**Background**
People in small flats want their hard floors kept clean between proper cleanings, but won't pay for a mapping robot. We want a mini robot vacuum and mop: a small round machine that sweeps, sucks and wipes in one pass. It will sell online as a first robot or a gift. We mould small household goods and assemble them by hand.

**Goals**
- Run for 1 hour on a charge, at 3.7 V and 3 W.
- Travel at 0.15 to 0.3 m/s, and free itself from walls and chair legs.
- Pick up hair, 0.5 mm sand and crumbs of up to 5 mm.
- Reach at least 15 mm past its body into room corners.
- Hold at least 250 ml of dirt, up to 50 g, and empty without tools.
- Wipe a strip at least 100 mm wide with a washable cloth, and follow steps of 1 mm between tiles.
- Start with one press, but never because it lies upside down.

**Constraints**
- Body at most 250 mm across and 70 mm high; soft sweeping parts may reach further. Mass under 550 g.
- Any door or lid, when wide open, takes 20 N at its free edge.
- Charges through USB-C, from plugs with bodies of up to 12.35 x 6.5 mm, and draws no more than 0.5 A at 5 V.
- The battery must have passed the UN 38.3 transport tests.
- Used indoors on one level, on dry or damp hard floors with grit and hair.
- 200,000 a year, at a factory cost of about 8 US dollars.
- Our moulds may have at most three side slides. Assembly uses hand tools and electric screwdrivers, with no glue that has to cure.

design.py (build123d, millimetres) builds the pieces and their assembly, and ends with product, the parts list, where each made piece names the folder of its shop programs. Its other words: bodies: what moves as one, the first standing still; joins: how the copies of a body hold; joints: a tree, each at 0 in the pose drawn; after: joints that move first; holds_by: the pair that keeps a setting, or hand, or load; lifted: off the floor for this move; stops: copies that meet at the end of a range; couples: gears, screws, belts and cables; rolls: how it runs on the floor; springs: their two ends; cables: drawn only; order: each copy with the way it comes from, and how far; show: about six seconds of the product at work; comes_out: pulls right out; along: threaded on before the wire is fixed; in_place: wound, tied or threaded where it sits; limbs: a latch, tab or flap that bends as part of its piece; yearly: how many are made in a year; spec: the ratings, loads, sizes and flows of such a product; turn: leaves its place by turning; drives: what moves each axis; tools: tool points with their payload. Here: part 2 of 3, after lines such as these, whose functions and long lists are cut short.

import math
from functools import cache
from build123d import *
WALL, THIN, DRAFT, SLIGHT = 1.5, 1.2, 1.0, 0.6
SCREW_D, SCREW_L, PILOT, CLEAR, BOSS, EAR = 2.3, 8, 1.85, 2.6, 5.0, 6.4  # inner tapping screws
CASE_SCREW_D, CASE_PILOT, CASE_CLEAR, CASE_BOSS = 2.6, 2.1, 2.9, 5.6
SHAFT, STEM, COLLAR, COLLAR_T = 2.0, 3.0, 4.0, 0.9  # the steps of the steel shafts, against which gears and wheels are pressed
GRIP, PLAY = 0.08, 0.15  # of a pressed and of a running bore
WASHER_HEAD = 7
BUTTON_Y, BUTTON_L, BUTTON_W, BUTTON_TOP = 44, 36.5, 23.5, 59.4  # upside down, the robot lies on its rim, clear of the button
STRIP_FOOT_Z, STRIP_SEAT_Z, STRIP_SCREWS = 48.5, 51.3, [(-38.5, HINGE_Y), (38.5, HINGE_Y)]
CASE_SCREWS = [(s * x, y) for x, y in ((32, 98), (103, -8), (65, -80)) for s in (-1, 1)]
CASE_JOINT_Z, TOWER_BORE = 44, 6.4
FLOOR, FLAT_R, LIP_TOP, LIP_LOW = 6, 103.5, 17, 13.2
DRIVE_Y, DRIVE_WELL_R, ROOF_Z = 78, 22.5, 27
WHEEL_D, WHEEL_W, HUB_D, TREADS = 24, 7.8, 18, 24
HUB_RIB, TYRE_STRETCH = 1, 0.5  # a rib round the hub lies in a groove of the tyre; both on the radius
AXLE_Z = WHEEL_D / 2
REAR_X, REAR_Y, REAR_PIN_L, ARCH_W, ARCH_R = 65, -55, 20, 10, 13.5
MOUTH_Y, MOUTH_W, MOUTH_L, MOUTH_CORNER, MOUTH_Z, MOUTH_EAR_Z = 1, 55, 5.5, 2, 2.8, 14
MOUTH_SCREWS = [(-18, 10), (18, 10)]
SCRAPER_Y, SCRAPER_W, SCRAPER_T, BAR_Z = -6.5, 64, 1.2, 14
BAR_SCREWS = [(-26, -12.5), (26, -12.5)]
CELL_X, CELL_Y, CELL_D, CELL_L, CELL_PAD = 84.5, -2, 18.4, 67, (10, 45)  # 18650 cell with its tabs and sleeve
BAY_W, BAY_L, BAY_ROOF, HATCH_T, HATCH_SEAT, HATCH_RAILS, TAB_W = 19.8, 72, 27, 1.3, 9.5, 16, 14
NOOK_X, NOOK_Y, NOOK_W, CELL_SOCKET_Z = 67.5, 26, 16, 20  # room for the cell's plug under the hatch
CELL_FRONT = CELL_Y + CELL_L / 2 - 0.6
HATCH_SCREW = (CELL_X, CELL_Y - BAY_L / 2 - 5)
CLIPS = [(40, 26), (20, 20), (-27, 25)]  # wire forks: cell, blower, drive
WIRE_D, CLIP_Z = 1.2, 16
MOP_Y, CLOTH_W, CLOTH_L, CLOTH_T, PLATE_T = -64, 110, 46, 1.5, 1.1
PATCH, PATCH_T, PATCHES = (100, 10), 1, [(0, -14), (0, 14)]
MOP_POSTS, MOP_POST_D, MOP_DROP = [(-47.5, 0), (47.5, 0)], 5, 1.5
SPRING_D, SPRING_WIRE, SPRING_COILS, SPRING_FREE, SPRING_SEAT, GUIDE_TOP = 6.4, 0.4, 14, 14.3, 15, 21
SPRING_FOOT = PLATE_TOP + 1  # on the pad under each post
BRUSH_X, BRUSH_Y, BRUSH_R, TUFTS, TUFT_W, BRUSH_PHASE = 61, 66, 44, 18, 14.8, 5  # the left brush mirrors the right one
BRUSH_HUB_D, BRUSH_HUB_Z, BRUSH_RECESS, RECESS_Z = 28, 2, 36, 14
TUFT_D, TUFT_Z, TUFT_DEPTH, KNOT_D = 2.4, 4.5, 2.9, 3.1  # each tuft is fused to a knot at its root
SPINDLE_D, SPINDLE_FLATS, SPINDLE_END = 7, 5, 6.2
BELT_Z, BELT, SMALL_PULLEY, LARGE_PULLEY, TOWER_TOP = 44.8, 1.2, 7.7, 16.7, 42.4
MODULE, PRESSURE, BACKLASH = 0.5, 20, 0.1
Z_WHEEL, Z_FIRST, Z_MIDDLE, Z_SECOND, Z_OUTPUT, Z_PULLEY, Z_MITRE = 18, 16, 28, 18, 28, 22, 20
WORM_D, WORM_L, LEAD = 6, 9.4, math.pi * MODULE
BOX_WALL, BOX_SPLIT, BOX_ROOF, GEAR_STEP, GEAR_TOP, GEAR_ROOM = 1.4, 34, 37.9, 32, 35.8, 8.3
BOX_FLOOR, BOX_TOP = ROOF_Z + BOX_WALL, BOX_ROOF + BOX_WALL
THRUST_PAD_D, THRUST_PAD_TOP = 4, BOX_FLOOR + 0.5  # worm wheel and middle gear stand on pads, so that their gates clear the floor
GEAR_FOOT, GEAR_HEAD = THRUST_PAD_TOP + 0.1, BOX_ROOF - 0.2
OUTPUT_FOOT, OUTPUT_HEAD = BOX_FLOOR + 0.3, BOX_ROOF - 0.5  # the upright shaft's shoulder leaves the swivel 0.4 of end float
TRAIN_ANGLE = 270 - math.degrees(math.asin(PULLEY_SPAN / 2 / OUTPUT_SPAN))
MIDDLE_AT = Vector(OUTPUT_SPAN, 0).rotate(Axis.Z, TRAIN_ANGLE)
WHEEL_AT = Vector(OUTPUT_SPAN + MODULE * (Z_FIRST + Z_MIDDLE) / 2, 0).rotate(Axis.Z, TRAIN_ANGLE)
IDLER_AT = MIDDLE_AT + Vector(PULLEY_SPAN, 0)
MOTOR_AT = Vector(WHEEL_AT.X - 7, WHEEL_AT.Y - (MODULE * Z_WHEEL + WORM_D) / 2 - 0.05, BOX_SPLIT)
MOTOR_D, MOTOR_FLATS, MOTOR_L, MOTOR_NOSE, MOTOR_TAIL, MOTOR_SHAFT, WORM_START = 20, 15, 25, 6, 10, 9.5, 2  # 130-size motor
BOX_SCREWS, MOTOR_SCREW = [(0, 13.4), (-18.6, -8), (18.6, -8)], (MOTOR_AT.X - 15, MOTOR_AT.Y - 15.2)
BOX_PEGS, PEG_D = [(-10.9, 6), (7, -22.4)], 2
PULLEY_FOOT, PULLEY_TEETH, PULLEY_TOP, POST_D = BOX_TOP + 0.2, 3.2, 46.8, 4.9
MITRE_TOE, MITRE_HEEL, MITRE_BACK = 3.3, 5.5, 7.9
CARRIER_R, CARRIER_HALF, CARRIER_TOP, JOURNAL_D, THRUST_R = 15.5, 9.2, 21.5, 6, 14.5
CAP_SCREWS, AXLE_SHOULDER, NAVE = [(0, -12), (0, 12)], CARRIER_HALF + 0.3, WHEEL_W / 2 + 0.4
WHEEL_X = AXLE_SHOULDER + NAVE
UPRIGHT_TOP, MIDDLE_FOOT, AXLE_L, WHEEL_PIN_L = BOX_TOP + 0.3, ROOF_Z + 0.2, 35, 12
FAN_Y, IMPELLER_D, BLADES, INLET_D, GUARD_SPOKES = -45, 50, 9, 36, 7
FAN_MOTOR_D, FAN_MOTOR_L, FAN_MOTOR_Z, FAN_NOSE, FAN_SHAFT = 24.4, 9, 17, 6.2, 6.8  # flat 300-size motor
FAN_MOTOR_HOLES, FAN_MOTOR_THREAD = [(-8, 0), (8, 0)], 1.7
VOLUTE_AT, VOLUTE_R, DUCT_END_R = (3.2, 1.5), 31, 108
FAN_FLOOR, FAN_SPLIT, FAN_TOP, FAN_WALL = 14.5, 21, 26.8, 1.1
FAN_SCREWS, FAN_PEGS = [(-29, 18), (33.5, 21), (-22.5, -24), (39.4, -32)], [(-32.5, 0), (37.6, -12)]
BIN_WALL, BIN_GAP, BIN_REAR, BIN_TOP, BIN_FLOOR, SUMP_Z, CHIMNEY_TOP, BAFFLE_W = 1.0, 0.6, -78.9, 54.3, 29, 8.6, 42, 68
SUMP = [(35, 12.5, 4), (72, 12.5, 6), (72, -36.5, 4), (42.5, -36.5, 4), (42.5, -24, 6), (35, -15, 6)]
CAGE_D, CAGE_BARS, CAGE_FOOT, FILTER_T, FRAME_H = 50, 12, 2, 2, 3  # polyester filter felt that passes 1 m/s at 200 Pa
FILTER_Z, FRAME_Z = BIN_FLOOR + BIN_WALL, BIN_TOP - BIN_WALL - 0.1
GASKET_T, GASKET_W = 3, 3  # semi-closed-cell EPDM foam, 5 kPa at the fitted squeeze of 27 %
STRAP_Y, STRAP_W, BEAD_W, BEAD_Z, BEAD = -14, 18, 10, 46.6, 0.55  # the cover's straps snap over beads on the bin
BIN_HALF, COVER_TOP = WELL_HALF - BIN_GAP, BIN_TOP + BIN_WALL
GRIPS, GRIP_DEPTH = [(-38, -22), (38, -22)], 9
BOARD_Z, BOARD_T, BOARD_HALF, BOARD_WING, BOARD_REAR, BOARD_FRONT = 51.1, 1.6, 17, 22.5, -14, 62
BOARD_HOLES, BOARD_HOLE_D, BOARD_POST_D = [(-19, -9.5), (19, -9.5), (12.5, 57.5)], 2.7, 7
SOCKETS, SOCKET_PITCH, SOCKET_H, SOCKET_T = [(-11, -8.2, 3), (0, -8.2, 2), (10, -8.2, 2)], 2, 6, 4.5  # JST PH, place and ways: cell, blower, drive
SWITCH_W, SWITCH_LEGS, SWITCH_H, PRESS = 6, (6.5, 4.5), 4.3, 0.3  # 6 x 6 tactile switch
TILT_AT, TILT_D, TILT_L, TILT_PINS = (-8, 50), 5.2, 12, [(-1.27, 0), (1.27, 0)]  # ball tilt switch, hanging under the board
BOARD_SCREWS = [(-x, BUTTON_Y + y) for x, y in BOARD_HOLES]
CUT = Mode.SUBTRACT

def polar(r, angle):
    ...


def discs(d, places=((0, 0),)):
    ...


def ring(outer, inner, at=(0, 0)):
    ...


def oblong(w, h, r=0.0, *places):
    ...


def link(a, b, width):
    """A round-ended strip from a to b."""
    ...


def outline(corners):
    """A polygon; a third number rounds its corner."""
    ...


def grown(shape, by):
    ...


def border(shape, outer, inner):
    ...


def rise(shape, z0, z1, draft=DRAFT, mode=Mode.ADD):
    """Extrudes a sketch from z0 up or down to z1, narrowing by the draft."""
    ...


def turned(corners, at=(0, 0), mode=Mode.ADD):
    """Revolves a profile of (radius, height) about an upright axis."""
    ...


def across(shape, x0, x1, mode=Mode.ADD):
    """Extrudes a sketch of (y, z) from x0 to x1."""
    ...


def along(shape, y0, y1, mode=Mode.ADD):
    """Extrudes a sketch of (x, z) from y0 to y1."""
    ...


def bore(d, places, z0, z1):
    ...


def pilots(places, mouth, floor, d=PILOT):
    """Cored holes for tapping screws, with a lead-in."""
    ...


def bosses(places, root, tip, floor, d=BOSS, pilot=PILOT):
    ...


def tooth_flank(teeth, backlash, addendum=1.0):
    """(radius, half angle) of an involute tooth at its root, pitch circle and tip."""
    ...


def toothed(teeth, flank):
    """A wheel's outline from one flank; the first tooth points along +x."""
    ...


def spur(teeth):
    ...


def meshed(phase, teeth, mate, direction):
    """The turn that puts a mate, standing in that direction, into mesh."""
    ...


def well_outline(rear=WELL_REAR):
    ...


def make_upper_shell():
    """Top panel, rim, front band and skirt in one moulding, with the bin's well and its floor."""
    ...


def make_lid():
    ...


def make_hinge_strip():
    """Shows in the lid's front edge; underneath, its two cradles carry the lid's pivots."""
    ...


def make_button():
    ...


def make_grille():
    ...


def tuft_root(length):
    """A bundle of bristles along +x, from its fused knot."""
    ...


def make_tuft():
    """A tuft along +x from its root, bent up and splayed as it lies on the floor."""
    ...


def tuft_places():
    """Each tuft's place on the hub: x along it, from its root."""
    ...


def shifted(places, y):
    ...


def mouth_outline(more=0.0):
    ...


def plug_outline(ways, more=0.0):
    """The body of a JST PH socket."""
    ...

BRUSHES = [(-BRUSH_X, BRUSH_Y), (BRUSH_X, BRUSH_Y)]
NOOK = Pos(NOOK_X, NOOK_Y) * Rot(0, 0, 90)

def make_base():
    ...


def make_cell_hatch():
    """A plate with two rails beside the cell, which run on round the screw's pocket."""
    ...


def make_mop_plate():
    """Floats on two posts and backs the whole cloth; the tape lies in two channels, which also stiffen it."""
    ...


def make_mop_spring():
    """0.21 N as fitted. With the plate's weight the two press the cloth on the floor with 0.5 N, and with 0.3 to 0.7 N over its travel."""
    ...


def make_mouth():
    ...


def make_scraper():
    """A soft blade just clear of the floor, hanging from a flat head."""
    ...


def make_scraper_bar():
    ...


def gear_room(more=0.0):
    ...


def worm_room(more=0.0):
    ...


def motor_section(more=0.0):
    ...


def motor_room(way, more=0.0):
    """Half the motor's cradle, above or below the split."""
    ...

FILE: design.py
def gearbox_half(way, depth):
    """The walls, ears and motor cradle that case and cover have in common."""
    inside, outside, ear = BOX_SPLIT + way * depth, BOX_SPLIT + way * (depth + BOX_WALL), BOX_SPLIT + way * WALL
    with BuildPart() as part:
        for room in (gear_room, worm_room):
            rise(room(BOX_WALL), BOX_SPLIT, outside)
        add(motor_room(way, THIN))
        for at in BOX_SCREWS:
            rise(link(at, (at[0] * 0.6, at[1] * 0.6 - 2), EAR), BOX_SPLIT, ear, 0)
        for at in BOX_PEGS:
            rise(link(at, (at[0] * 0.7, at[1] * 0.7), 4.6), BOX_SPLIT, ear, 0)
        rise(link(MOTOR_SCREW, (MOTOR_SCREW[0], MOTOR_SCREW[1] + 6), EAR), BOX_SPLIT, ear, 0)
        for room in (gear_room, worm_room):
            rise(room(), BOX_SPLIT, inside, mode=CUT)
        add(motor_room(way), mode=CUT)
        across(discs(MOTOR_NOSE + 0.15, [(MOTOR_AT.Y, BOX_SPLIT)]), MOTOR_AT.X - 1, MOTOR_AT.X + 2, CUT)
        across(discs(MOTOR_TAIL + 0.3, [(MOTOR_AT.Y, BOX_SPLIT)]), MOTOR_AT.X - MOTOR_L - 2, MOTOR_AT.X - MOTOR_L + 1, CUT)
        bore(CLEAR, BOX_SCREWS, BOX_SPLIT, ear)
    return part.part


def make_gearbox_case():
    with BuildPart() as part:
        add(gearbox_half(-1, BOX_SPLIT - BOX_FLOOR))
        rise(discs(JOURNAL_D + PLAY - 0.05), ROOF_Z, ROOF_Z - 0.8, 0)  # pilot in the well's roof
        for at in BOX_PEGS:  # pegs that place the cover
            turned([(0, BOX_SPLIT), (PEG_D / 2, BOX_SPLIT), (PEG_D / 2, BOX_SPLIT + 1.4), (PEG_D / 2 - 0.3, BOX_SPLIT + 2), (0, BOX_SPLIT + 2)], at)
        rise(discs(BOSS, [MOTOR_SCREW]), BOX_SPLIT - WALL, ROOF_Z - 1, SLIGHT)
        pilots([MOTOR_SCREW], BOX_SPLIT, ROOF_Z - 1)
        bore(STEM + PLAY, [(0, 0)], ROOF_Z - 1, BOX_FLOOR)
        rise(discs(THRUST_PAD_D, [MIDDLE_AT, WHEEL_AT]), BOX_FLOOR, THRUST_PAD_TOP, 0)
        bore(SHAFT + PLAY, [MIDDLE_AT], ROOF_Z - 1, THRUST_PAD_TOP)
        bore(SHAFT + 0.05, [WHEEL_AT], ROOF_Z, THRUST_PAD_TOP)  # the gear pin stands on the well's roof, shut in by the cover
    return part.part


def make_gearbox_cover():
    with BuildPart() as part:
        add(gearbox_half(1, BOX_ROOF - BOX_SPLIT))
        bore(CLEAR, [MOTOR_SCREW], BOX_SPLIT, BOX_SPLIT + WALL)
        bore(PEG_D + 0.1, BOX_PEGS, BOX_SPLIT, BOX_SPLIT + WALL)
        bore(SHAFT + PLAY, [(0, 0)], BOX_ROOF, BOX_TOP)
        bore(STEM + PLAY, [MIDDLE_AT], BOX_ROOF, BOX_TOP)
        rise(discs(4.4, [WHEEL_AT]), BOX_TOP, BOX_TOP + 1, 0)  # a blind seat carries the gear pin's upper end
        bore(SHAFT + 0.05, [WHEEL_AT], BOX_ROOF, BOX_TOP)
        rise(discs(POST_D, [IDLER_AT]), BOX_TOP, PULLEY_TOP + 0.2, SLIGHT)  # the idler's post
        pilots([IDLER_AT], PULLEY_TOP + 0.2, BOX_ROOF)
        # window over the motor's terminals
        rise(oblong(5, 12, 1, (MOTOR_AT.X - MOTOR_L + 2.8, MOTOR_AT.Y)), BOX_SPLIT + 10, BOX_SPLIT + MOTOR_FLATS / 2, 0, CUT)
    return part.part


def shaft_bore(d, z0, z1):
    """A bore on the axis with a lead-in at both ends."""
    r = d / 2
    turned([(0, z0), (r + 0.3, z0), (r, z0 + 0.3), (r, z1 - 0.3), (r + 0.3, z1), (0, z1)], mode=CUT)


def blind_bore(z0, z1):
    """For a motor's shaft, which is pressed home against the floor at z1."""
    r = (SHAFT - GRIP) / 2
    turned([(0, z0), (r + 0.3, z0), (r, z0 + 0.3), (r, z1), (0, z1)], mode=CUT)


def make_worm():
    """Single start, right hand; a crest points along +x at z = 0."""
    root, tip, slope = WORM_D / 2 - 1.25 * MODULE, WORM_D / 2 + MODULE, math.tan(math.radians(PRESSURE))
    half = lambda r: LEAD / 4 + BACKLASH + (r - WORM_D / 2) * slope
    groove = Plane.XZ * outline([(root, -half(root)), (tip + 0.1, -half(tip + 0.1)), (tip + 0.1, half(tip + 0.1)), (root, half(root))])
    turn = Solid.sweep(groove.face(), Edge.make_helix(LEAD, LEAD, WORM_D / 2), is_frenet=True)
    with BuildPart() as part:
        turned([(0, 0), (root - 0.1, 0), (tip, 0.9), (tip, WORM_L - 0.9), (root - 0.1, WORM_L), (0, WORM_L)])
        for k in range(-1, math.ceil(WORM_L / LEAD)):
            add(Pos(0, 0, (k + 0.5) * LEAD) * turn, mode=CUT)
        blind_bore(0, MOTOR_SHAFT - WORM_START)
    return part.part


def make_worm_wheel():
    with BuildPart() as part:
        rise(spur(Z_FIRST), GEAR_FOOT, GEAR_STEP, 0)
        rise(spur(Z_WHEEL), GEAR_STEP, GEAR_TOP, 0)
        rise(discs(4.6), GEAR_FOOT, GEAR_HEAD, 0)
        shaft_bore(SHAFT + PLAY, GEAR_FOOT, GEAR_HEAD)
    return part.part


def make_middle_gear():
    shoulder = GEAR_STEP - 0.3
    with BuildPart() as part:
        rise(spur(Z_MIDDLE), GEAR_FOOT, shoulder, 0)
        rise(ring(10, 6.6), GEAR_FOOT, shoulder - WALL, 0, CUT)
        rise(spur(Z_SECOND), shoulder, GEAR_TOP + 0.2, 0)
        rise(discs(5), GEAR_FOOT, GEAR_HEAD, 0)
        shaft_bore(SHAFT - GRIP, GEAR_FOOT, GEAR_HEAD)
    return part.part


def make_output_gear():
    with BuildPart() as part:
        rise(spur(Z_OUTPUT), GEAR_STEP + 0.3, GEAR_TOP, 0)
        rise(ring(10, 5.4), GEAR_TOP, GEAR_TOP - 1.8, 0, CUT)
        rise(discs(5.4), GEAR_STEP + 0.3, OUTPUT_FOOT)
        rise(discs(5.4), GEAR_TOP - 2, OUTPUT_HEAD, 0)
        shaft_bore(SHAFT - GRIP, OUTPUT_FOOT, OUTPUT_HEAD)
    return part.part


def belt_groove(d, low, high):
    """Profile of a pulley's rim, from the flange below to the flange above."""
    r, half = d / 2, BELT / 2 + 0.05
    return [(low, BELT_Z - half - 0.4), (r, BELT_Z - half), (r, BELT_Z + half), (high, BELT_Z + half + 0.45), (high, PULLEY_TOP)]


def pulley_gear():
    top = PULLEY_FOOT + PULLEY_TEETH
    with BuildPart() as part:
        rise(spur(Z_PULLEY), PULLEY_FOOT, top, 0)
        turned([(0, top), (4.7, top), *belt_groove(SMALL_PULLEY, 4.7, 4.9), (0, PULLEY_TOP)])
    return part.part


def make_pulley_gear():
    with BuildPart() as part:
        add(pulley_gear())
        rise(ring(7.4, 4.6), PULLEY_FOOT, PULLEY_FOOT + 2.2, 0, CUT)
        shaft_bore(SHAFT - GRIP, PULLEY_FOOT, PULLEY_TOP)
    return part.part


def make_idler_gear():
    with BuildPart() as part:
        add(pulley_gear())
        rise(discs(POST_D + PLAY), PULLEY_FOOT, PULLEY_TOP, SLIGHT, CUT)
    return part.part


# Each shaft: where it starts, then the diameter and the end of each step.
UPRIGHT_STEPS = (AXLE_Z + MITRE_TOE - COLLAR_T, [(COLLAR, AXLE_Z + MITRE_TOE), (STEM, OUTPUT_FOOT), (SHAFT, UPRIGHT_TOP)])
MIDDLE_STEPS = (MIDDLE_FOOT, [(SHAFT, GEAR_HEAD), (STEM, PULLEY_FOOT), (SHAFT, PULLEY_TOP)])
AXLE_STEPS = (-AXLE_L / 2, [(SHAFT, -AXLE_SHOULDER), (STEM, MITRE_TOE - COLLAR_T), (COLLAR, MITRE_TOE), (STEM, AXLE_SHOULDER), (SHAFT, AXLE_L / 2)])


def shaft_profile(start, steps):
    """Half the section of a stepped shaft with pointed ends."""
    point, rim, z = 0.3, [], start
    for d, end in steps:
        rim += [(d / 2, z), (d / 2, end)]
        z = end
    first, last = rim[0][0], rim[-1][0]
    return [(0, start), (first - point, start), (first, start + point), *rim[1:-1], (last, z - point), (last - point, z), (0, z)]


def stepped_shaft(start, steps):
    with BuildPart() as part:
        turned(shaft_profile(start, steps))
    return part.part


def make_upright_shaft():
    return stepped_shaft(*UPRIGHT_STEPS)


def make_middle_shaft():
    return stepped_shaft(*MIDDLE_STEPS)


def make_drive_axle():
    return stepped_shaft(*AXLE_STEPS)


# ================================================================ carrier and wheels
def make_mitre_gear():
    """Straight bevel teeth that run to the apex at the origin; their form is that of the spur gear on the back cone."""
    pitch, root2 = MODULE * Z_MITRE / 2, math.sqrt(2)

    def section(z):
        flank = []
        for r, half in tooth_flank(Z_MITRE * root2, BACKLASH):
            out = (r - pitch * root2) / root2
            flank.append((z * (pitch + out) / (pitch - out), half * root2))
        return Pos(0, 0, z) * toothed(Z_MITRE, flank)

    ends = [section(MITRE_TOE), section(MITRE_HEEL)]
    with BuildPart() as part:
        loft(ends, ruled=True)
        rise(discs(2 * pitch + MODULE * root2), MITRE_TOE - 1, MITRE_HEEL + 1, 0, Mode.INTERSECT)
        rise(discs(5.4), MITRE_HEEL, MITRE_BACK, 0)
        shaft_bore(STEM - GRIP, MITRE_TOE, MITRE_BACK)
    return part.part


def carrier_outline(more=0.0):
    with BuildSketch() as sketch:
        Circle(CARRIER_R + more)
        Rectangle(2 * (CARRIER_HALF + more), 4 * CARRIER_R, mode=Mode.INTERSECT)
        fillet(sketch.vertices(), 2.5 + more)
    return sketch.sketch


def axle_bearing():
    return across(discs(STEM + PLAY, [(0, AXLE_Z)]), -CARRIER_HALF - 0.5, CARRIER_HALF + 0.5, Mode.PRIVATE)


def gear_trough(more=0.0):
    """The cap's room for the axle's gear, or with more its outside."""
    room = MODULE * Z_MITRE / 2 + 1 + more
    with BuildPart() as part:
        rise(oblong(2 * (CARRIER_HALF - THIN + more), 2 * room), AXLE_Z, AXLE_Z - room, SLIGHT)
        fillet(part.edges().group_by(Axis.Z)[0].filter_by(Axis.X), 2.8 + more)
    return part.part


def make_carrier():
    """Swivels in the well's roof. Two arcs, ahead of the axle and behind it, bear the robot's front, and hold 26 mN m against the drive's tilt."""
    roof = CARRIER_TOP - WALL
    with BuildPart() as part:
        rise(carrier_outline(), AXLE_Z, CARRIER_TOP)
        rise(carrier_outline(-THIN), AXLE_Z, roof, 0.8, CUT)
        bosses(CAP_SCREWS, roof, AXLE_Z, roof, BOSS + 0.2)
        rise(ring(2 * THRUST_R + THIN, 2 * THRUST_R - THIN) & oblong(13, 4 * THRUST_R), CARRIER_TOP, ROOF_Z - WALL - 0.03, SLIGHT)
        turned([(0, CARRIER_TOP), (JOURNAL_D / 2, CARRIER_TOP), (JOURNAL_D / 2, ROOF_Z - 1.3), (JOURNAL_D / 2 - 0.3, ROOF_Z - 1), (0, ROOF_Z - 1)])
        shaft_bore(STEM + PLAY, roof, ROOF_Z - 1)
        add(axle_bearing(), mode=CUT)
    return part.part


def make_carrier_cap():
    with BuildPart() as part:
        rise(carrier_outline(), AXLE_Z, AXLE_Z - WALL, SLIGHT)
        add(gear_trough(THIN))
        # lips with a lead-in, which place it in the carrier
        lips = rise(carrier_outline(-THIN - 0.03), AXLE_Z, AXLE_Z + THIN, 6, Mode.PRIVATE) - rise(carrier_outline(-2 * THIN), AXLE_Z + THIN, AXLE_Z, mode=Mode.PRIVATE)
        add(lips & rise(oblong(6, 6, 0, *[(x, y) for x in (-7, 7) for y in (-10.5, 10.5)]), AXLE_Z, AXLE_Z + WALL, 0, Mode.PRIVATE))
        add(gear_trough(), mode=CUT)
        bore(CLEAR, CAP_SCREWS, AXLE_Z, AXLE_Z - WALL)
        add(axle_bearing(), mode=CUT)
    return part.part


def wheel_hub(hole):
    """Rim, web and nave about z, the middle at the origin."""
    r, half = HUB_D / 2, WHEEL_W / 2
    side = [(2.3, NAVE), (2.4, 0.7), (r - 1.35, 0.7), (r - 1.25, half), (r - 0.4, half), (r, half - 1), (r, 0.8), (r + HUB_RIB, 0.7)]
    with BuildPart() as part:
        turned([(0, NAVE), *side, *[(x, -z) for x, z in side[::-1]], (0, -NAVE)])
        bore(2.6, [polar(5, 72 * k) for k in range(5)], -1, 1)
        shaft_bore(hole, -NAVE, NAVE)
    return part.part


def make_drive_hub():
    return wheel_hub(SHAFT - GRIP)


def make_rear_hub():
    return wheel_hub(SHAFT + PLAY)


def make_tyre():
    r, inner, half = WHEEL_D / 2, HUB_D / 2 - TYRE_STRETCH, WHEEL_W / 2
    with BuildSketch() as treads:
        with PolarLocations(r, TREADS):
            Rectangle(1.1, 0.9)
    with BuildPart() as part:
        turned([(inner, -half), (r, -half, 1.5), (r, half, 1.5), (inner, half), (inner, 0.85), (inner + HUB_RIB + 0.1, 0.75), (inner + HUB_RIB + 0.1, -0.75), (inner, -0.85)])
        rise(treads.sketch, half, 0.6, 0, CUT)
        rise(Rot(0, 0, 180 / TREADS) * treads.sketch, -half, -0.6, 0, CUT)
    return part.part


# ================================================================ brush drive
def spindle_flats(more=0.0):
    with BuildSketch() as sketch:
        Circle(SPINDLE_D / 2 - 0.35 + more)
        Rectangle(SPINDLE_FLATS + 2 * more, 2 * SPINDLE_D, mode=Mode.INTERSECT)
    return sketch.sketch


def make_brush_pulley():
    """A ribbed pulley on a hollow spindle, whose two flats drive the brush."""
    r, foot, shoulder = LARGE_PULLEY / 2, TOWER_TOP + 0.1, RECESS_Z - 0.3
    with BuildPart() as part:
        turned([(0, foot), (r + 1.7, foot), *belt_groove(LARGE_PULLEY, r + 1.7, r + 1.7), (r - THIN, PULLEY_TOP), (r - THIN, foot + WALL), (0, foot + WALL)])
        for angle in (0, 90):
            rise(Rot(0, 0, angle) * oblong(LARGE_PULLEY - 1.6, 1), foot + WALL, PULLEY_TOP - 0.3, 0)
        rise(discs(SPINDLE_D), foot + WALL, PULLEY_TOP, 0)
        rise(discs(SPINDLE_D), foot, shoulder, SLIGHT)
        rise(spindle_flats(), shoulder, SPINDLE_END, SLIGHT)
        rise(discs(SPINDLE_D - 2.6), PULLEY_TOP, shoulder + 1.6, SLIGHT, CUT)
        pilots([(0, 0)], SPINDLE_END, shoulder)
    return part.part


def brush_hub_blank():
    r, seat, top = BRUSH_HUB_D / 2, SPINDLE_END, RECESS_Z - 0.3
    band = TUFT_Z + 2.8
    with BuildPart() as part:
        turned([(0, seat - WALL), (3.5, seat - WALL), (3.6, BRUSH_HUB_Z), (r, BRUSH_HUB_Z, 1), (r - 0.2, top - 2), (r - 1.5, top - 2), (r - 1.6, band + 1),
                (r - 3.85, band), (r - 3.95, BRUSH_HUB_Z + WALL), (5, BRUSH_HUB_Z + WALL), (4.7, top), (0, top)])
        rise(spindle_flats(0.1), top, seat, SLIGHT, CUT)
        bore(CLEAR, [(0, 0)], seat - WALL, seat)
    return part.part


def make_brush_hub():
    """Moulded round the knots of its tufts."""
    root = tuft_root(TUFT_DEPTH + 1)
    with BuildPart() as part:
        add(brush_hub_blank())
        add([place * root for place in tuft_places()], mode=CUT)
    return part.part


BELT_RUN = Vector(BRUSH_X, BRUSH_Y - DRIVE_Y) - IDLER_AT


def make_belt():
    """From the small pulley at the origin to the large one along +x."""
    span = BELT_RUN.length
    angle = 90 + math.degrees(math.asin((LARGE_PULLEY - SMALL_PULLEY) / 2 / span))

    def loop(more):
        small, large = SMALL_PULLEY / 2 + more, LARGE_PULLEY / 2 + more
        near, far = (lambda a: Vector(polar(small, a))), (lambda a: Vector(polar(large, a)) + Vector(span, 0))
        with BuildSketch() as sketch:
            with BuildLine():
                ThreePointArc(near(angle), near(180), near(-angle))
                Line(near(-angle), far(-angle))
                ThreePointArc(far(-angle), far(0), far(angle))
                Line(far(angle), near(angle))
            make_face()
        return sketch.sketch

    with BuildPart() as part:
        rise(loop(BELT), -BELT / 2, BELT / 2, 0)
        rise(loop(0), -BELT, BELT, 0, CUT)
    return part.part


# ================================================================ blower
@cache
def volute(more=0.0):
    """The room round the impeller, which turns clockwise, and its duct to the grille."""
    (x, y), r = VOLUTE_AT, VOLUTE_R
    tongue = Vector(x, y) + Vector(polar(r, 258))
    with BuildSketch() as sketch:
        with BuildLine():
            ThreePointArc((x + r, y), (x - r, y), tongue)
            Polyline(tongue, (-24, -75), (x + r, -75), (x + r, y))
        make_face()
        fillet(sketch.vertices().sort_by_distance(tongue)[0], FAN_WALL + 0.5)
    return grown(sketch.sketch, more)


def blower_half(outside):
    way = math.copysign(1, outside - FAN_SPLIT)
    ear = FAN_SPLIT + way * WALL
    with BuildPart() as part:
        rise(volute(FAN_WALL), FAN_SPLIT, outside)
        for at in FAN_SCREWS + FAN_PEGS:
            inward = (at[0] - 4, at[1]) if at[0] > 35 else (at[0] * 0.88, at[1] * 0.88)
            rise(link(at, inward, EAR if at in FAN_SCREWS else 4.6), FAN_SPLIT, ear, 0)
        rise(volute(), FAN_SPLIT, outside - way * FAN_WALL, mode=CUT)
        rise(discs(2 * DUCT_END_R, [(0, -FAN_Y)]), FAN_SPLIT, outside, mode=Mode.INTERSECT)
        bore(CLEAR, FAN_SCREWS, FAN_SPLIT, ear)
    return part.part


def make_blower_case():
    r, top = FAN_MOTOR_D / 2, FAN_MOTOR_Z + THIN
    with BuildPart() as part:
        add(blower_half(FAN_FLOOR))
        turned([(0, FAN_FLOOR), (r + THIN, FAN_FLOOR), (r + THIN, top, 1), (0, top)])
        turned([(0, FAN_FLOOR), (r + 0.5, FAN_FLOOR), (r + 0.15, FAN_FLOOR + 0.35), (r + 0.15, FAN_MOTOR_Z), (0, FAN_MOTOR_Z)], mode=CUT)
        bore(FAN_NOSE + 0.2, [(0, 0)], FAN_MOTOR_Z, top)
        for at in FAN_MOTOR_HOLES:  # countersunk, under the impeller
            turned([(0, FAN_MOTOR_Z), (0.95, FAN_MOTOR_Z), (0.95, top - 0.65), (1.6, top), (0, top)], at, CUT)
        rise(discs(1.9, FAN_PEGS), FAN_SPLIT, FAN_SPLIT + WALL, 4)
    return part.part


def swept_blades(count, start, end, sweep, width):
    with BuildSketch() as sketch:
        with BuildLine(mode=Mode.PRIVATE) as spine:
            ThreePointArc(polar(start, 0), polar((start + end) / 2, sweep * 0.55), polar(end, sweep))
        with PolarLocations(0, count):
            SlotArc(spine.line.edge(), width)
    return sketch.sketch


def make_blower_cover():
    r = INLET_D / 2
    with BuildSketch() as openings:
        Circle(r)
        Circle(4, mode=CUT)
        add(ring(r + 5.2, r + 2.8), mode=CUT)
        add(swept_blades(GUARD_SPOKES, 3.2, r + 1, -60, THIN), mode=CUT)
    with BuildPart() as part:
        add(blower_half(FAN_TOP))
        rise(openings.sketch, FAN_TOP - FAN_WALL, FAN_TOP, 0, CUT)
        bore(2, FAN_PEGS, FAN_SPLIT, FAN_SPLIT + WALL)
    return part.part


def make_impeller():
    """Open, backward-curved blades on a plate that is dished over the motor."""
    r, cup, seat = IMPELLER_D / 2, FAN_MOTOR_D / 2 + THIN, FAN_MOTOR_Z + FAN_SHAFT
    low, high, top = FAN_FLOOR + FAN_WALL + 0.9, FAN_MOTOR_Z + THIN + 0.9, FAN_TOP - FAN_WALL - 1
    under = [(0, high), (cup + 0.2, high), (cup + 1.8, low), (r, low)]
    with BuildPart() as part:
        turned([*under, (r, low + THIN), (cup + 2.5, low + THIN), (cup + 0.9, high + THIN), (3.4, high + THIN), (2.4, high + 2.4), (2.3, seat + 0.9), (0, seat + 0.9)])
        rise(swept_blades(BLADES, 11.5, r - 0.8, 42, 1.3), low + 0.5, top)
        turned([*under[:3], (cup + 1.8, low - 1), (0, low - 1)], mode=CUT)
        blind_bore(high, seat)
    return part.part


# ================================================================ bin
def bin_outline(more=0.0):
    return grown(well_outline(BIN_REAR), more - BIN_GAP)


def sumps(more=0.0):
    return [grown(outline([(side * x, y, r) for x, y, r in SUMP]), more) for side in (-1, 1)]

def make_bin():
    """Shallow over the blower, deep at both sides. A baffle behind the chimney turns the air out over the sumps, where the dirt drops;
    it leaves through the filter, which stands upright on a cage round the outlet."""
    floor, centre, back = BIN_FLOOR + BIN_WALL, [(0, FAN_Y)], MOUTH_Y - MOUTH_L / 2
    x, y = MOUTH_W / 2 + THIN, MOUTH_Y + MOUTH_L / 2 + THIN
    with BuildSketch() as bars:
        with Locations(*centre):
            with PolarLocations(CAGE_D / 2 - 1.15, CAGE_BARS):
                Rectangle(2, 2)
    with BuildPart() as part:
        rise(bin_outline(), BIN_TOP, BIN_FLOOR)
        for sump in sumps():
            rise(sump, BIN_FLOOR, SUMP_Z)
        rise(bin_outline(-BIN_WALL), BIN_TOP, floor, mode=CUT)
        for sump in sumps(-BIN_WALL):
            rise(sump, floor, SUMP_Z + BIN_WALL, mode=CUT)
        rise(outline([(-x, back - 0.8), (x, back - 0.8), (x, y, MOUTH_CORNER + THIN), (-x, y, MOUTH_CORNER + THIN)]), floor, CHIMNEY_TOP, SLIGHT)
        rise(oblong(BAFFLE_W, WALL, 0, (0, back - WALL / 2)), floor, BIN_TOP - 0.2, SLIGHT)
        rise(mouth_outline(), BIN_FLOOR, CHIMNEY_TOP, SLIGHT, CUT)
        rise(ring(CAGE_D, CAGE_D - 4.6, centre[0]), floor, floor + CAGE_FOOT, 0)
        rise(bars.sketch, floor + CAGE_FOOT, FRAME_Z, SLIGHT)
        for side in (-1, 1):
            bead = [(-0.3, 1.15), (BEAD, 0.3), (BEAD, 0), (-0.3, 0)]
            along(outline([(side * (BIN_HALF + x), BEAD_Z + z) for x, z in bead]), STRAP_Y - BEAD_W / 2 + 0.6, STRAP_Y + BEAD_W / 2 - 0.6)
        bore(INLET_D + 1, centre, BIN_FLOOR, floor)
    return part.part


def strap_window(side, z):
    return rise(oblong(4, BEAD_W + 0.2, 0, (side * (BIN_HALF + 1.7), STRAP_Y)), COVER_TOP, z, mode=Mode.PRIVATE)


def make_bin_cover():
    """Lies on the bin's rim and is held by two straps, which a fingernail lifts; two pockets take finger and thumb to lift the bin."""
    inner = BEAD + 0.15
    with BuildPart() as part:
        rise(bin_outline(), BIN_TOP, COVER_TOP, 0)
        rise(bin_outline(-BIN_WALL - 0.1), BIN_TOP, BIN_TOP - 3)
        rise(bin_outline(-2 * BIN_WALL - 0.1), BIN_TOP - 3, BIN_TOP, 0, CUT)
        rise(oblong(15 + 2 * BIN_WALL, 24 + 2 * BIN_WALL, 5 + BIN_WALL, *GRIPS), BIN_TOP, BIN_TOP - GRIP_DEPTH, 3)
        rise(oblong(15, 24, 5, *GRIPS), COVER_TOP, COVER_TOP - GRIP_DEPTH, 3, CUT)
        for side in (-1, 1):
            rise(oblong(inner + THIN + 1, STRAP_W, 0, (side * (BIN_HALF + (inner + THIN - 1) / 2), STRAP_Y)), BIN_TOP, COVER_TOP, 0)
            rise(oblong(THIN, STRAP_W, 0, (side * (BIN_HALF + inner + THIN / 2), STRAP_Y)), BIN_TOP, BEAD_Z - 2.3, SLIGHT)
            add(strap_window(side, BEAD_Z - 0.1), mode=CUT)
            barb = [(inner + 0.15, -0.1), (0, -0.1), (0, -0.7), (inner + 0.15, -2.3)]
            along(outline([(side * (BIN_HALF + x), BEAD_Z + z) for x, z in barb]), STRAP_Y - BEAD_W / 2 + 0.1, STRAP_Y + BEAD_W / 2 - 0.1)
    return part.part


def make_filter_frame():
    """A soft cap that grips the top of the felt and closes it. It lies on the cage, and props the bin's cover against the suction."""
    r = CAGE_D / 2 + FILTER_T - 0.4
    with BuildPart() as part:
        turned([(0, 0), (r, 0), (r, 0.6 - FRAME_H), (r + 0.5, -FRAME_H), (r + THIN, -FRAME_H), (r + THIN, BIN_WALL), (0, BIN_WALL)])
    return part.part


def pad(shape, thickness):
    with BuildPart() as part:
        rise(shape, 0, thickness, 0)
    return part.part


def make_filter():
    """A strip of felt closed to a sleeve, which is stretched over the cage's foot."""
    return pad(ring(CAGE_D - 0.2 + 2 * FILTER_T, CAGE_D - 0.2), FRAME_Z - FILTER_Z)


def make_inlet_gasket():
    return pad(Pos(0, -MOUTH_Y) * border(mouth_outline(), GASKET_W, 0), GASKET_T)


def make_outlet_gasket():
    return pad(ring(INLET_D + 1 + 2 * GASKET_W, INLET_D + 1), GASKET_T)


def make_cell_pad():
    return pad(oblong(*CELL_PAD, 1), 2)


def make_cloth():
    return pad(oblong(CLOTH_W, CLOTH_L, 4), CLOTH_T)


def make_patch():
    return pad(oblong(*PATCH, 1), PATCH_T)


# ================================================================ board and bought parts
BOARD_SIDE = [(BOARD_WING, BOARD_REAR), (BOARD_WING, -5), (BOARD_HALF, 0.5), (BOARD_HALF, BOARD_FRONT - 2), (BOARD_HALF - 2, BOARD_FRONT)]
BOARD_CORNERS = BOARD_SIDE + [(-x, y) for x, y in BOARD_SIDE[::-1]]
SWITCH_HOLES = [(a * SWITCH_LEGS[0] / 2, b * SWITCH_LEGS[1] / 2) for a in (-1, 1) for b in (-1, 1)]


def pins(ways):
    return [(k - (ways - 1) / 2) * SOCKET_PITCH for k in range(ways)]


def make_board():
    with BuildPart() as part:
        rise(outline(BOARD_CORNERS), 0, BOARD_T, 0)
        bore(BOARD_HOLE_D, BOARD_HOLES, 0, BOARD_T)
        bore(1.1, SWITCH_HOLES, 0, BOARD_T)
        bore(0.75, [(x + pin, y) for x, y, ways in SOCKETS for pin in pins(ways)], 0, BOARD_T)
        bore(0.75, [(TILT_AT[0] + x, TILT_AT[1] + y) for x, y in TILT_PINS], 0, BOARD_T)
    return part.part


def make_switch():
    with BuildPart() as part:
        rise(oblong(SWITCH_W, SWITCH_W), 0, 3.5, 0)
        rise(oblong(0.7, 0.7, 0, *SWITCH_HOLES), -BOARD_T - 1.2, 1.5, 0)
        bore(3.6, [(0, 0)], 2.5 - PRESS, 3.5)
    return part.part


def make_switch_plunger():
    with BuildPart() as part:
        rise(discs(3.5), 2.5, SWITCH_H, 0)
    return part.part


def make_tilt_switch():
    """Hangs from its leads, so that its ball falls on them and closes the contact only when the robot lies upside down."""
    with BuildPart() as part:
        rise(discs(TILT_D), 0, TILT_L, 0)
        rise(discs(0.5, TILT_PINS), -BOARD_T - 1.2, 1, 0)
    return part.part


def socket_body(ways):
    with BuildPart() as part:
        rise(plug_outline(ways), 0, SOCKET_H, 0)
        rise(plug_outline(ways, -0.5), 1.5, SOCKET_H, 0, CUT)
        rise(oblong(1.6, 1, 0, (0, -2)), 2.5, SOCKET_H, 0, CUT)  # keyway
    return part.part


SIDE_ENTRY = Pos(0, -0.2, SOCKET_T / 2) * Rot(90, 0, 0) * Rot(0, 0, 180)


def make_socket(ways):
    """Lies on the board, its mouth toward -y."""
    with BuildPart() as part:
        add(SIDE_ENTRY * socket_body(ways))
        rise(oblong(0.5, 0.5, 0, *[(x, 0) for x in pins(ways)]), -BOARD_T - 1.4, SOCKET_T / 2, 0)
    return part.part


def make_cell_socket():
    with BuildPart() as part:
        add(socket_body(3))
        rise(plug_outline(3), -4, 0, 0)
        rise(plug_outline(3, 1.1) - plug_outline(3), SOCKET_H - 1, SOCKET_H, 0)  # flange
    return part.part


def make_plug(ways):
    with BuildPart() as part:
        rise(plug_outline(ways, -0.49), 1.5, SOCKET_H, 0)
        rise(oblong(1.4, 1, 0, (0, -1.7)), 2.6, SOCKET_H, 0)  # key
        rise(plug_outline(ways, -0.05), SOCKET_H, SOCKET_H + 2, 0)
    return part.part


def make_drive_motor():
    with BuildPart() as part:
        rise(motor_section(), -MOTOR_L, 0, 0)
        rise(discs(MOTOR_NOSE), 0, 1.6, 0)
        rise(discs(MOTOR_TAIL), -MOTOR_L - 2, -MOTOR_L, 0)
        rise(oblong(1.6, 2, 0, *[(s * 3.5, MOTOR_FLATS / 2 + 0.5) for s in (-1, 1)]), 2.6 - MOTOR_L, 3 - MOTOR_L, 0)  # terminals
        bore(SHAFT + 0.06, [(0, 0)], -MOTOR_L, 1.6)
    return part.part


def make_drive_motor_shaft():
    with BuildPart() as part:
        rise(discs(SHAFT), 0.1 - MOTOR_L, MOTOR_SHAFT, 0)
    return part.part


def make_blower_motor():
    with BuildPart() as part:
        rise(discs(FAN_MOTOR_D), -FAN_MOTOR_L, 0, 0)
        rise(discs(FAN_NOSE), 0, 1.4, 0)
        bore(SHAFT + 0.06, [(0, 0)], 1 - FAN_MOTOR_L, 1.4)
        bore(FAN_MOTOR_THREAD, FAN_MOTOR_HOLES, 0, -2.5)
    return part.part


def make_blower_motor_shaft():
    with BuildPart() as part:
        rise(discs(SHAFT), 1.1 - FAN_MOTOR_L, FAN_SHAFT, 0)
    return part.part


def make_cell():
    with BuildPart() as part:
        rise(discs(CELL_D), 0, CELL_L, 0)
        fillet(part.edges().filter_by(GeomType.CIRCLE), 0.6)
    return part.part


def make_pin(length):
    with BuildPart() as part:
        rise(discs(SHAFT), 0, length, 0)
        chamfer(part.edges().filter_by(GeomType.CIRCLE), 0.2)
    return part.part


def make_screw(d, length=SCREW_L, head=None):
    """Pan-head tapping screw with a cross recess; with head, a washer head of that size."""
    r, high = 0.95 * d, 0.83 * d
    washer = [(head / 2, 0), (head / 2, 0.5), (r, 0.5)] if head else [(r, 0)]
    with BuildPart() as part:
        turned([(0, -length), (0.1 * d, -length), (d / 2, 0.8 * d - length), (d / 2, 0), *washer, (r, 0.48 * d), (0.63 * d, high), (0, high)])
        for size in ((d, 0.5), (0.5, d)):
            rise(oblong(*size), high, high - 1, 0, CUT)
    return part.part


def make_motor_screw():
    r = FAN_MOTOR_THREAD / 2
    with BuildPart() as part:
        turned([(0, -3), (r, -3), (r, -0.75), (r + 0.75, 0), (0, 0)])
        for size in ((1.6, 0.4), (0.4, 1.6)):
            rise(oblong(*size), 0, -0.6, 0, CUT)
    return part.part


# ================================================================ where the pieces stand
DRIVE, FAN, MOP, FLIP = Pos(0, DRIVE_Y, 0), Pos(0, FAN_Y, 0), Pos(0, MOP_Y, 0), Rot(0, 180, 0)
BOARD = Pos(0, BUTTON_Y, BOARD_Z) * FLIP
MOTOR = DRIVE * Plane(MOTOR_AT, x_dir=(0, 1, 0), z_dir=(1, 0, 0)).location
AXLE = DRIVE * Plane((0, 0, AXLE_Z), x_dir=(0, 0, 1), z_dir=(1, 0, 0)).location
REAR_WHEELS = [Pos(x, REAR_Y, AXLE_Z) * Rot(0, 90, 0) for x in (-REAR_X, REAR_X)]
DRIVE_WHEELS = [AXLE * Pos(0, 0, x) for x in (-WHEEL_X, WHEEL_X)]
DRIVE_HUBS = [DRIVE_WHEELS[0] * Rot(180, 0, 0), DRIVE_WHEELS[1]]  # both are pressed on with the gate outward
BRUSH_PLACES = [Pos(BRUSHES[0]) * Rot(0, 0, 180 - BRUSH_PHASE), Pos(BRUSHES[1]) * Rot(0, 0, BRUSH_PHASE)]
BELT_ANGLE = math.degrees(math.atan2(BELT_RUN.Y, BELT_RUN.X))
MIDDLE_TURN = meshed(0, Z_OUTPUT, Z_SECOND, TRAIN_ANGLE)
WHEEL_TURN = meshed(MIDDLE_TURN, Z_MIDDLE, Z_FIRST, TRAIN_ANGLE)
IDLER_TURN = meshed(MIDDLE_TURN, Z_PULLEY, Z_PULLEY, 0)
WORM_TURN = 360 * (MOTOR_AT.X + WORM_START - WHEEL_AT.X) / LEAD - (WHEEL_TURN - 270) * Z_WHEEL - 180
CELL_Z = FLOOR + HATCH_T + CELL_D / 2
BOARD_SOCKETS = [BOARD * Pos(x, y, BOARD_T) for x, y, _ in SOCKETS]
BOARD_PLUGS = [place * SIDE_ENTRY for place in BOARD_SOCKETS]
CELL_SOCKET = NOOK * Pos(0, 0, CELL_SOCKET_Z + SOCKET_H) * FLIP

# Inner screws by what they hold: the places of their heads, and whether they are driven from above.
SCREW_SETS = {
    "mouth": (MOUTH_SCREWS, MOUTH_EAR_Z + WALL, True),
    "bar": (BAR_SCREWS, BAR_Z + WALL, True),
    "gearbox": (shifted([*BOX_SCREWS, MOTOR_SCREW], DRIVE_Y), BOX_SPLIT + WALL, True),
    "blower": (shifted(FAN_SCREWS, FAN_Y), FAN_SPLIT + WALL, True),
    "cap": (shifted(CAP_SCREWS, DRIVE_Y), AXLE_Z - WALL, False),
    "strip": (STRIP_SCREWS, STRIP_FOOT_Z, False),
    "brushes": (BRUSHES, SPINDLE_END - WALL, False),
    "hatch": ([HATCH_SCREW], HATCH_SEAT - THIN, False),
    "board": (BOARD_SCREWS, BOARD_Z, True),
}
SCREWS = [(held, Pos(x, y, z) * (Location() if above else FLIP)) for held, (places, z, above) in SCREW_SETS.items() for x, y in places]

if __name__ == "__main__":
    tuft, tyre, mitre, patch, belt = make_tuft(), make_tyre(), make_mitre_gear(), make_patch(), make_belt()
    drive_hub, rear_hub, rear_pin = make_drive_hub(), make_rear_hub(), make_pin(REAR_PIN_L)
    brush_hub, brush_pulley = make_brush_hub(), make_brush_pulley()
    motor_header, motor_plug, cell_plug = make_socket(2), make_plug(2), make_plug(3)
    screw, washer_screw, case_screw, motor_screw = make_screw(SCREW_D), make_screw(SCREW_D, head=WASHER_HEAD), make_screw(CASE_SCREW_D), make_motor_screw()
    mop_spring = make_mop_spring()
    assembly = Compound(children=[
        Location() * make_base(),  # Base-1
        Location() * make_upper_shell(),  # Upper shell-1
        Location() * make_lid(),  # Lid-1
        Location() * make_hinge_strip(),  # Hinge strip-1
        Pos(0, BUTTON_Y, 0) * make_button(),  # Button-1
        Location() * make_grille(),  # Grille-1
        Location() * make_mouth(),  # Mouth-1
        Location() * make_scraper(),  # Scraper lip-1
        Location() * make_scraper_bar(),  # Scraper bar-1
        DRIVE * make_gearbox_case(),  # Gearbox case-1
        DRIVE * make_gearbox_cover(),  # Gearbox cover-1
        MOTOR * make_drive_motor(),  # Drive motor-1
        MOTOR * make_drive_motor_shaft(),  # Drive motor rotor-1
        MOTOR * Pos(0, 0, WORM_START) * Rot(0, 0, WORM_TURN) * make_worm(),  # Worm-1
        DRIVE * Pos(WHEEL_AT) * Pos(0, 0, ROOF_Z) * make_pin(WHEEL_PIN_L),  # Gear pin-1
        DRIVE * Pos(WHEEL_AT) * Rot(0, 0, WHEEL_TURN) * make_worm_wheel(),  # Worm wheel-1
        DRIVE * Pos(MIDDLE_AT) * make_middle_shaft(),  # Middle shaft-1
        DRIVE * Pos(MIDDLE_AT) * Rot(0, 0, MIDDLE_TURN) * make_middle_gear(),  # Middle gear-1
        DRIVE * Pos(MIDDLE_AT) * Rot(0, 0, MIDDLE_TURN) * make_pulley_gear(),  # Pulley gear-1
        DRIVE * Pos(IDLER_AT) * Rot(0, 0, IDLER_TURN) * make_idler_gear(),  # Idler gear-1
        DRIVE * Pos(IDLER_AT) * Pos(0, 0, PULLEY_TOP + 0.2) * washer_screw,  # Idler screw-1
        DRIVE * make_output_gear(),  # Output gear-1
        DRIVE * make_upright_shaft(),  # Upright shaft-1
        DRIVE * Pos(0, 0, AXLE_Z) * mitre,  # Mitre gear-1
        AXLE * Rot(0, 0, 180 / Z_MITRE) * mitre,  # Mitre gear-2
        DRIVE * make_carrier(),  # Carrier-1
        DRIVE * make_carrier_cap(),  # Carrier cap-1
        AXLE * make_drive_axle(),  # Drive axle-1
        *[place * drive_hub for place in DRIVE_HUBS],  # Drive hub
        *[place * rear_hub for place in REAR_WHEELS],  # Rear hub
        *[place * tyre for place in DRIVE_WHEELS + REAR_WHEELS],  # Tyre
        *[place * Pos(0, 0, -REAR_PIN_L / 2) * rear_pin for place in REAR_WHEELS],  # Rear axle
        *[place * brush_pulley for place in BRUSH_PLACES],  # Brush pulley
        *[place * brush_hub for place in BRUSH_PLACES],  # Brush hub
        *[brush * place * tuft for brush in BRUSH_PLACES for place in tuft_places()[::2]],  # Dark tuft
        *[brush * place * tuft for brush in BRUSH_PLACES for place in tuft_places()[1::2]],  # Pale tuft
        DRIVE * Pos(MIDDLE_AT) * Pos(0, 0, BELT_Z) * Rot(0, 0, 180 - BELT_ANGLE) * belt,  # Belt-1
        DRIVE * Pos(IDLER_AT) * Pos(0, 0, BELT_Z) * Rot(0, 0, BELT_ANGLE) * belt,  # Belt-2
        FAN * make_blower_case(),  # Blower case-1
        FAN * make_blower_cover(),  # Blower cover-1
        FAN * Pos(0, 0, FAN_MOTOR_Z) * make_blower_motor(),  # Blower motor-1
        FAN * Pos(0, 0, FAN_MOTOR_Z) * make_blower_motor_shaft(),  # Blower motor rotor-1
        *[FAN * Pos(x, y, FAN_MOTOR_Z + THIN) * motor_screw for x, y in FAN_MOTOR_HOLES],  # Motor screw
        FAN * make_impeller(),  # Impeller-1
        Location() * make_bin(),  # Bin-1
        Location() * make_bin_cover(),  # Bin cover-1
        FAN * Pos(0, 0, FILTER_Z) * make_filter(),  # Filter-1
        FAN * Pos(0, 0, FRAME_Z) * make_filter_frame(),  # Filter frame-1
        Pos(0, MOUTH_Y, BIN_FLOOR - GASKET_T) * make_inlet_gasket(),  # Inlet gasket-1
        FAN * Pos(0, 0, BIN_FLOOR - GASKET_T) * make_outlet_gasket(),  # Outlet gasket-1
        Pos(CELL_X, CELL_FRONT, CELL_Z) * Rot(90, 0, 0) * make_cell(),  # Cell-1
        Pos(CELL_X, CELL_Y, BAY_ROOF - 2) * make_cell_pad(),  # Cell pad-1
        Location() * make_cell_hatch(),  # Cell hatch-1
        BOARD * make_board(),  # Board-1
        Pos(0, BUTTON_Y, BOARD_Z) * make_switch(),  # Switch-1
        Pos(0, BUTTON_Y, BOARD_Z) * make_switch_plunger(),  # Switch plunger-1
        BOARD * Pos(*TILT_AT, BOARD_T) * make_tilt_switch(),  # Tilt switch-1
        BOARD_SOCKETS[0] * make_socket(3),  # Cell header-1
        CELL_SOCKET * make_cell_socket(),  # Cell socket-1
        *[place * cell_plug for place in (BOARD_PLUGS[0], CELL_SOCKET)],  # Cell plug
        *[place * motor_header for place in BOARD_SOCKETS[1:]],  # Motor header
        *[place * motor_plug for place in BOARD_PLUGS[1:]],  # Motor plug
        MOP * make_mop_plate(),  # Mop plate-1
        *[MOP * Pos(x, y, SPRING_FOOT) * mop_spring for x, y in MOP_POSTS],  # Mop spring
        *[MOP * Pos(x, y, GUIDE_TOP + MOP_DROP) * washer_screw for x, y in MOP_POSTS],  # Mop screw
        *[MOP * Pos(x, y, CLOTH_T + PATCH_T) * patch for x, y in PATCHES],  # Hook patch
        *[MOP * Pos(x, y, CLOTH_T) * patch for x, y in PATCHES],  # Loop patch
        MOP * make_cloth(),  # Mop cloth-1
        *[place * screw for _, place in SCREWS],  # Screw
        *[Pos(x, y, CASE_JOINT_Z - WALL) * FLIP * case_screw for x, y in CASE_SCREWS],  # Case screw
    ])


# ================================================================ the product
UP, DOWN, RIGHT, LEFT, AHEAD, BEHIND = [0, 0, 1], [0, 0, -1], [1, 0, 0], [-1, 0, 0], [0, 1, 0], [0, -1, 0]
WHITE, BLACK, GREY, NATURAL = "#f6f6f6 plastic", "#1b1b1d plastic", "#3b3c40 plastic", "#eeeadf plastic"
MOTOR_RPM, FAN_RPM = 10000, 11000
DRIVE_MOTOR = f"brushed DC motor 130 with knurled shaft, 3.7 V 1.2 W, {MOTOR_RPM} rpm without load"
BLOWER_MOTOR = f"flat brushed DC motor 300 with knurled shaft and leads, 3.7 V 2 W, {FAN_RPM} rpm under load"
SWITCH, BRISTLES = "tactile switch 6 x 6 x 4.3, 3.5 N, 12 V 50 mA", f"nylon bristles 0.15, bundle of {TUFT_D} x 33 with a fused end"
TAPE = f"hook-and-loop tape {PATCH[1]} x {PATCH[0]}, self-adhesive hook and sew-on loop"
WASHER_SCREW = f"washer-head tapping screw {SCREW_D} x {SCREW_L}, head {WASHER_HEAD}"
TAPPED = [{"male": True, "d": SCREW_D, "pitch": -1, "from": [0, 0, 0], "to": [0, 0, -SCREW_L]}]


def made(name, material, finish, **more):
    return {name: {"folder": name.lower().replace(" ", "_"), "material": material, "finish": finish, **more}}


def bought(name, sold_as, material, finish, grams, **more):
    return {name: {"bought": sold_as, "material": material, "finish": finish, "grams": grams, **more}}


def copies(name, *numbers):
    return [f"{name}-{k}" for k in numbers]


def screws(held):
    return [f"Screw-{k + 1}" for k, (what, _) in enumerate(SCREWS) if what == held]


def tufts(side):
    """A brush's tufts in their order round the hub."""
    return [f"{('Dark', 'Pale')[k % 2]} tuft-{side * TUFTS // 2 + k // 2 + 1}" for k in range(TUFTS)]


def put(names, way, travel):
    return {"put": [names] if isinstance(names, str) else names, "from": list(way), "travel": travel}


def group(name, first, *steps):
    return {"group": name, "steps": [{"put": [first]}, *steps]}


def brush_group(side):
    """The tufts stand in the mould, and the hub is moulded round them."""
    return {"group": f"brush {side + 1}", "steps": [{"put": tufts(side)}, put(f"Brush hub-{side + 1}", UP, 10)]}


def hinge(name, moves, at, axis, on="frame", **more):
    return {"name": name, "type": "hinge", "on": on, "moves": moves, "at": list(at), "axis": list(axis), **more}


def in_gearbox(at, z):
    return [at.X, at.Y + DRIVE_Y, z]


def leads(colours, start, end, way):
    """26 AWG wires side by side, which set out in the direction start and arrive in the direction end. way: points, each with the step from wire to wire."""
    wires = []
    for k, colour in enumerate(colours):
        points = [Vector(at) + Vector(step) * (k - (len(colours) - 1) / 2) for at, step in way]
        heads = [Vector(start), *(((b - a).normalized() + (c - b).normalized()).normalized() for a, b, c in zip(points, points[1:], points[2:])), Vector(end)]
        wires.append({"d": WIRE_D, "finish": f"{colour} plastic", "through": [["frame", list(p), list(h)] for p, h in zip(points, heads)]})
    return wires


def through_fork(fork, way):
    x, y = CLIPS[fork]
    return [((x + k * way, y, CLIP_Z), Vector(STACKED) * -way) for k in (-3, -1, 1, 3)]


def into_plug(place, turn=1):
    step = Plane(place).x_dir * SOCKET_PITCH * turn
    return [((place * Pos(0, 0, SOCKET_H + z)).position, step) for z in (3, 2)]


def up_to_board(socket, side):
    """Leads that arrive from that side rise behind the board, in front of the well's wall, and turn into their plug."""
    (at, step), end = into_plug(BOARD_PLUGS[socket], -1)
    return [*run(step, at + Vector(side, -4.2, -19), at + Vector(0, -4.2, -4.5), at + Vector(0, -3, -1.3)), (at, step), end]


def run(step, *points):
    return [(at, step) for at in points]


PAIR, TRIPLE, STACKED, ABREAST = ("red", "black"), ("red", "black", "yellow"), (0, 0, -1.3), (0, -SOCKET_PITCH, 0)
PIGTAIL = [*run(ABREAST, (CELL_X - 7.3, NOOK_Y, 10.9), (NOOK_X + 5, NOOK_Y, 10.5), (NOOK_X + 1.4, NOOK_Y, 12.2)), *into_plug(CELL_SOCKET)]
# All leads lie in the base, behind the belts, and are plugged in from the rear before the upper shell goes on.
CELL_LEADS = [*run(ABREAST, (NOOK_X, NOOK_Y, CELL_SOCKET_Z + SOCKET_H + 4), (NOOK_X - 1.5, NOOK_Y, 33.5), (NOOK_X - 7, NOOK_Y, 34.5), (55, NOOK_Y, 29)),
              ((51, NOOK_Y, 19.5), (0.6, -1, -0.8)), *through_fork(0, -1), *run(STACKED, (24, 26, CLIP_Z)), ((16, 25, 19), (-1.2, 0, -1)), *up_to_board(0, 1)]
BLOWER_LEADS = [*run((-1, 1, 0), Vector(polar(FAN_MOTOR_D / 2, 45)) + Vector(0, FAN_Y, 10.5), (19, -27, 10.5)), ((28, -20, 11), (-0.7, 0.7, -1)),
                *run(STACKED, (31.6, -12, 14), (31.6, -3, CLIP_Z), (31.6, 12, CLIP_Z), (29, 18, CLIP_Z)), *through_fork(1, -1),
                *run(STACKED, (10, 20, CLIP_Z)), ((4, 21, 19), (-1.2, 0, -1)), *up_to_board(1, 1)]
TERMINALS = Vector(MOTOR_AT.X - MOTOR_L + 2.8, MOTOR_AT.Y + DRIVE_Y, BOX_SPLIT + MOTOR_FLATS / 2 + 1.5)
DRIVE_LEADS = [(TERMINALS, (0, -7, 0)), *run((1.8, 0, 0), TERMINALS + Vector(-1, -8, 1.4), (-41, 35, 41.5), (-41, 30, 32)), ((-38.5, 26, 20), (1, 0, 1)),
               *through_fork(2, 1), ((-15, 24, 19), (-1.2, 0, 1)), *up_to_board(2, -1)]

product = {
    "name": "Mini robot vacuum and mop",
    "yearly": 200000,
    "pieces": {
        **made("Base", "ABS", GREY), **made("Upper shell", "ABS", WHITE), **made("Lid", "PC", WHITE), **made("Hinge strip", "ABS", WHITE),
        **made("Button", "ABS", BLACK), **made("Grille", "ABS", BLACK), **made("Cell hatch", "ABS", GREY),
        **made("Mop plate", "ABS", GREY), **made("Mop spring", "stainless steel 304", "stainless steel"),
        **made("Mouth", "ABS", "#b9bcc4 plastic"), **made("Scraper lip", "TPE", "#b9bcc4 rubber"), **made("Scraper bar", "ABS", BLACK),
        **made("Gearbox case", "acetal (POM)", BLACK), **made("Gearbox cover", "acetal (POM)", BLACK),
        **made("Worm", "acetal (POM)", NATURAL), **made("Worm wheel", "PA6", NATURAL), **made("Middle gear", "acetal (POM)", NATURAL),
        **made("Output gear", "PA6", NATURAL), **made("Pulley gear", "acetal (POM)", NATURAL), **made("Idler gear", "PA6", NATURAL),
        **made("Mitre gear", "acetal (POM)", NATURAL),
        **made("Middle shaft", "stainless steel 304", "stainless steel"), **made("Upright shaft", "stainless steel 304", "stainless steel"),
        **made("Drive axle", "stainless steel 304", "stainless steel"),
        **made("Carrier", "acetal (POM)", BLACK), **made("Carrier cap", "acetal (POM)", BLACK),
        **made("Drive hub", "acetal (POM)", BLACK), **made("Rear hub", "acetal (POM)", BLACK), **made("Tyre", "rubber NR", "black rubber"),
        **made("Brush pulley", "acetal (POM)", NATURAL), **made("Brush hub", "PP", BLACK),
        **made("Blower case", "ABS", BLACK), **made("Blower cover", "ABS", BLACK), **made("Impeller", "PA6", BLACK),
        **made("Bin", "ABS", "#8d939b plastic"), **made("Bin cover", "PP", "#aab0b8 plastic"), **made("Filter frame", "TPE", "black rubber"),
        **made("Filter", "felt", "white felt"), **made("Mop cloth", "felt", "#e8eef0 felt"),
        **made("Inlet gasket", "foam", "black foam"), **made("Outlet gasket", "foam", "black foam"), **made("Cell pad", "foam", "black foam"),
        **made("Board", "FR4", "green"),
        **bought("Drive motor", DRIVE_MOTOR, "steel", "zinc steel", 16), **bought("Drive motor rotor", DRIVE_MOTOR, "steel", "steel", 0.85),
        **bought("Blower motor", BLOWER_MOTOR, "steel", "zinc steel", 16,
                 threads=[{"male": False, "d": FAN_MOTOR_THREAD, "pitch": 0.35, "from": [x, y, 0], "to": [x, y, -2.5]} for x, y in FAN_MOTOR_HOLES]),
        **bought("Blower motor rotor", BLOWER_MOTOR, "steel", "steel", 0.35),
        **bought("Cell", "lithium-ion cell 18650, 3.7 V 1200 mAh, with PTC fuse, 10k NTC thermistor and three leads", "steel", "#2f7fd0 plastic", 34),
        **bought("Switch", SWITCH, "PA6", BLACK, 0.2), **bought("Switch plunger", SWITCH, "PA6", BLACK, 0.05),
        **bought("Tilt switch", f"ball tilt switch {TILT_D} x {TILT_L}, closed with its leads down", "steel", "zinc steel", 0.6),
        **bought("Motor header", "JST S2B-PH-K side-entry header, 2 A", "PA6", NATURAL, 0.1), **bought("Motor plug", "JST PHR-2 plug, 2 A", "PA6", NATURAL, 0.1),
        **bought("Cell header", "JST S3B-PH-K side-entry header, 2 A", "PA6", NATURAL, 0.15), **bought("Cell plug", "JST PHR-3 plug, 2 A", "PA6", NATURAL, 0.15),
        **bought("Cell socket", "flanged wire socket, 3 ways at 2 mm, 2 A", "PA6", NATURAL, 0.4),  # mates with a JST PHR-3
        **bought("Belt", "square rubber belt 1.2 x 44", "rubber", "#c9cbd0 rubber", 0.25),  # stretched by 8 %
        **bought("Dark tuft", BRISTLES, "PA6", "#2a2a2c plastic", 0.15, flexible=True), **bought("Pale tuft", BRISTLES, "PA6", "#e2e2e4 plastic", 0.15, flexible=True),
        **bought("Hook patch", TAPE, "fabric", "white fabric", 0.4), **bought("Loop patch", TAPE, "fabric", "white fabric", 0.4),
        **bought("Idler screw", WASHER_SCREW, "steel", "zinc steel", 0.4, threads=TAPPED), **bought("Mop screw", WASHER_SCREW, "steel", "zinc steel", 0.4, threads=TAPPED),
        **bought("Motor screw", "countersunk screw M1.7 x 3 with nylon patch", "steel", "zinc steel", 0.07,
                 threads=[{"male": True, "d": FAN_MOTOR_THREAD, "pitch": 0.35, "from": [0, 0, -0.75], "to": [0, 0, -3]}]),
        "Gear pin": {"bought": f"ISO2338 2x{WHEEL_PIN_L}"}, "Rear axle": {"bought": f"ISO2338 2x{REAR_PIN_L}"},
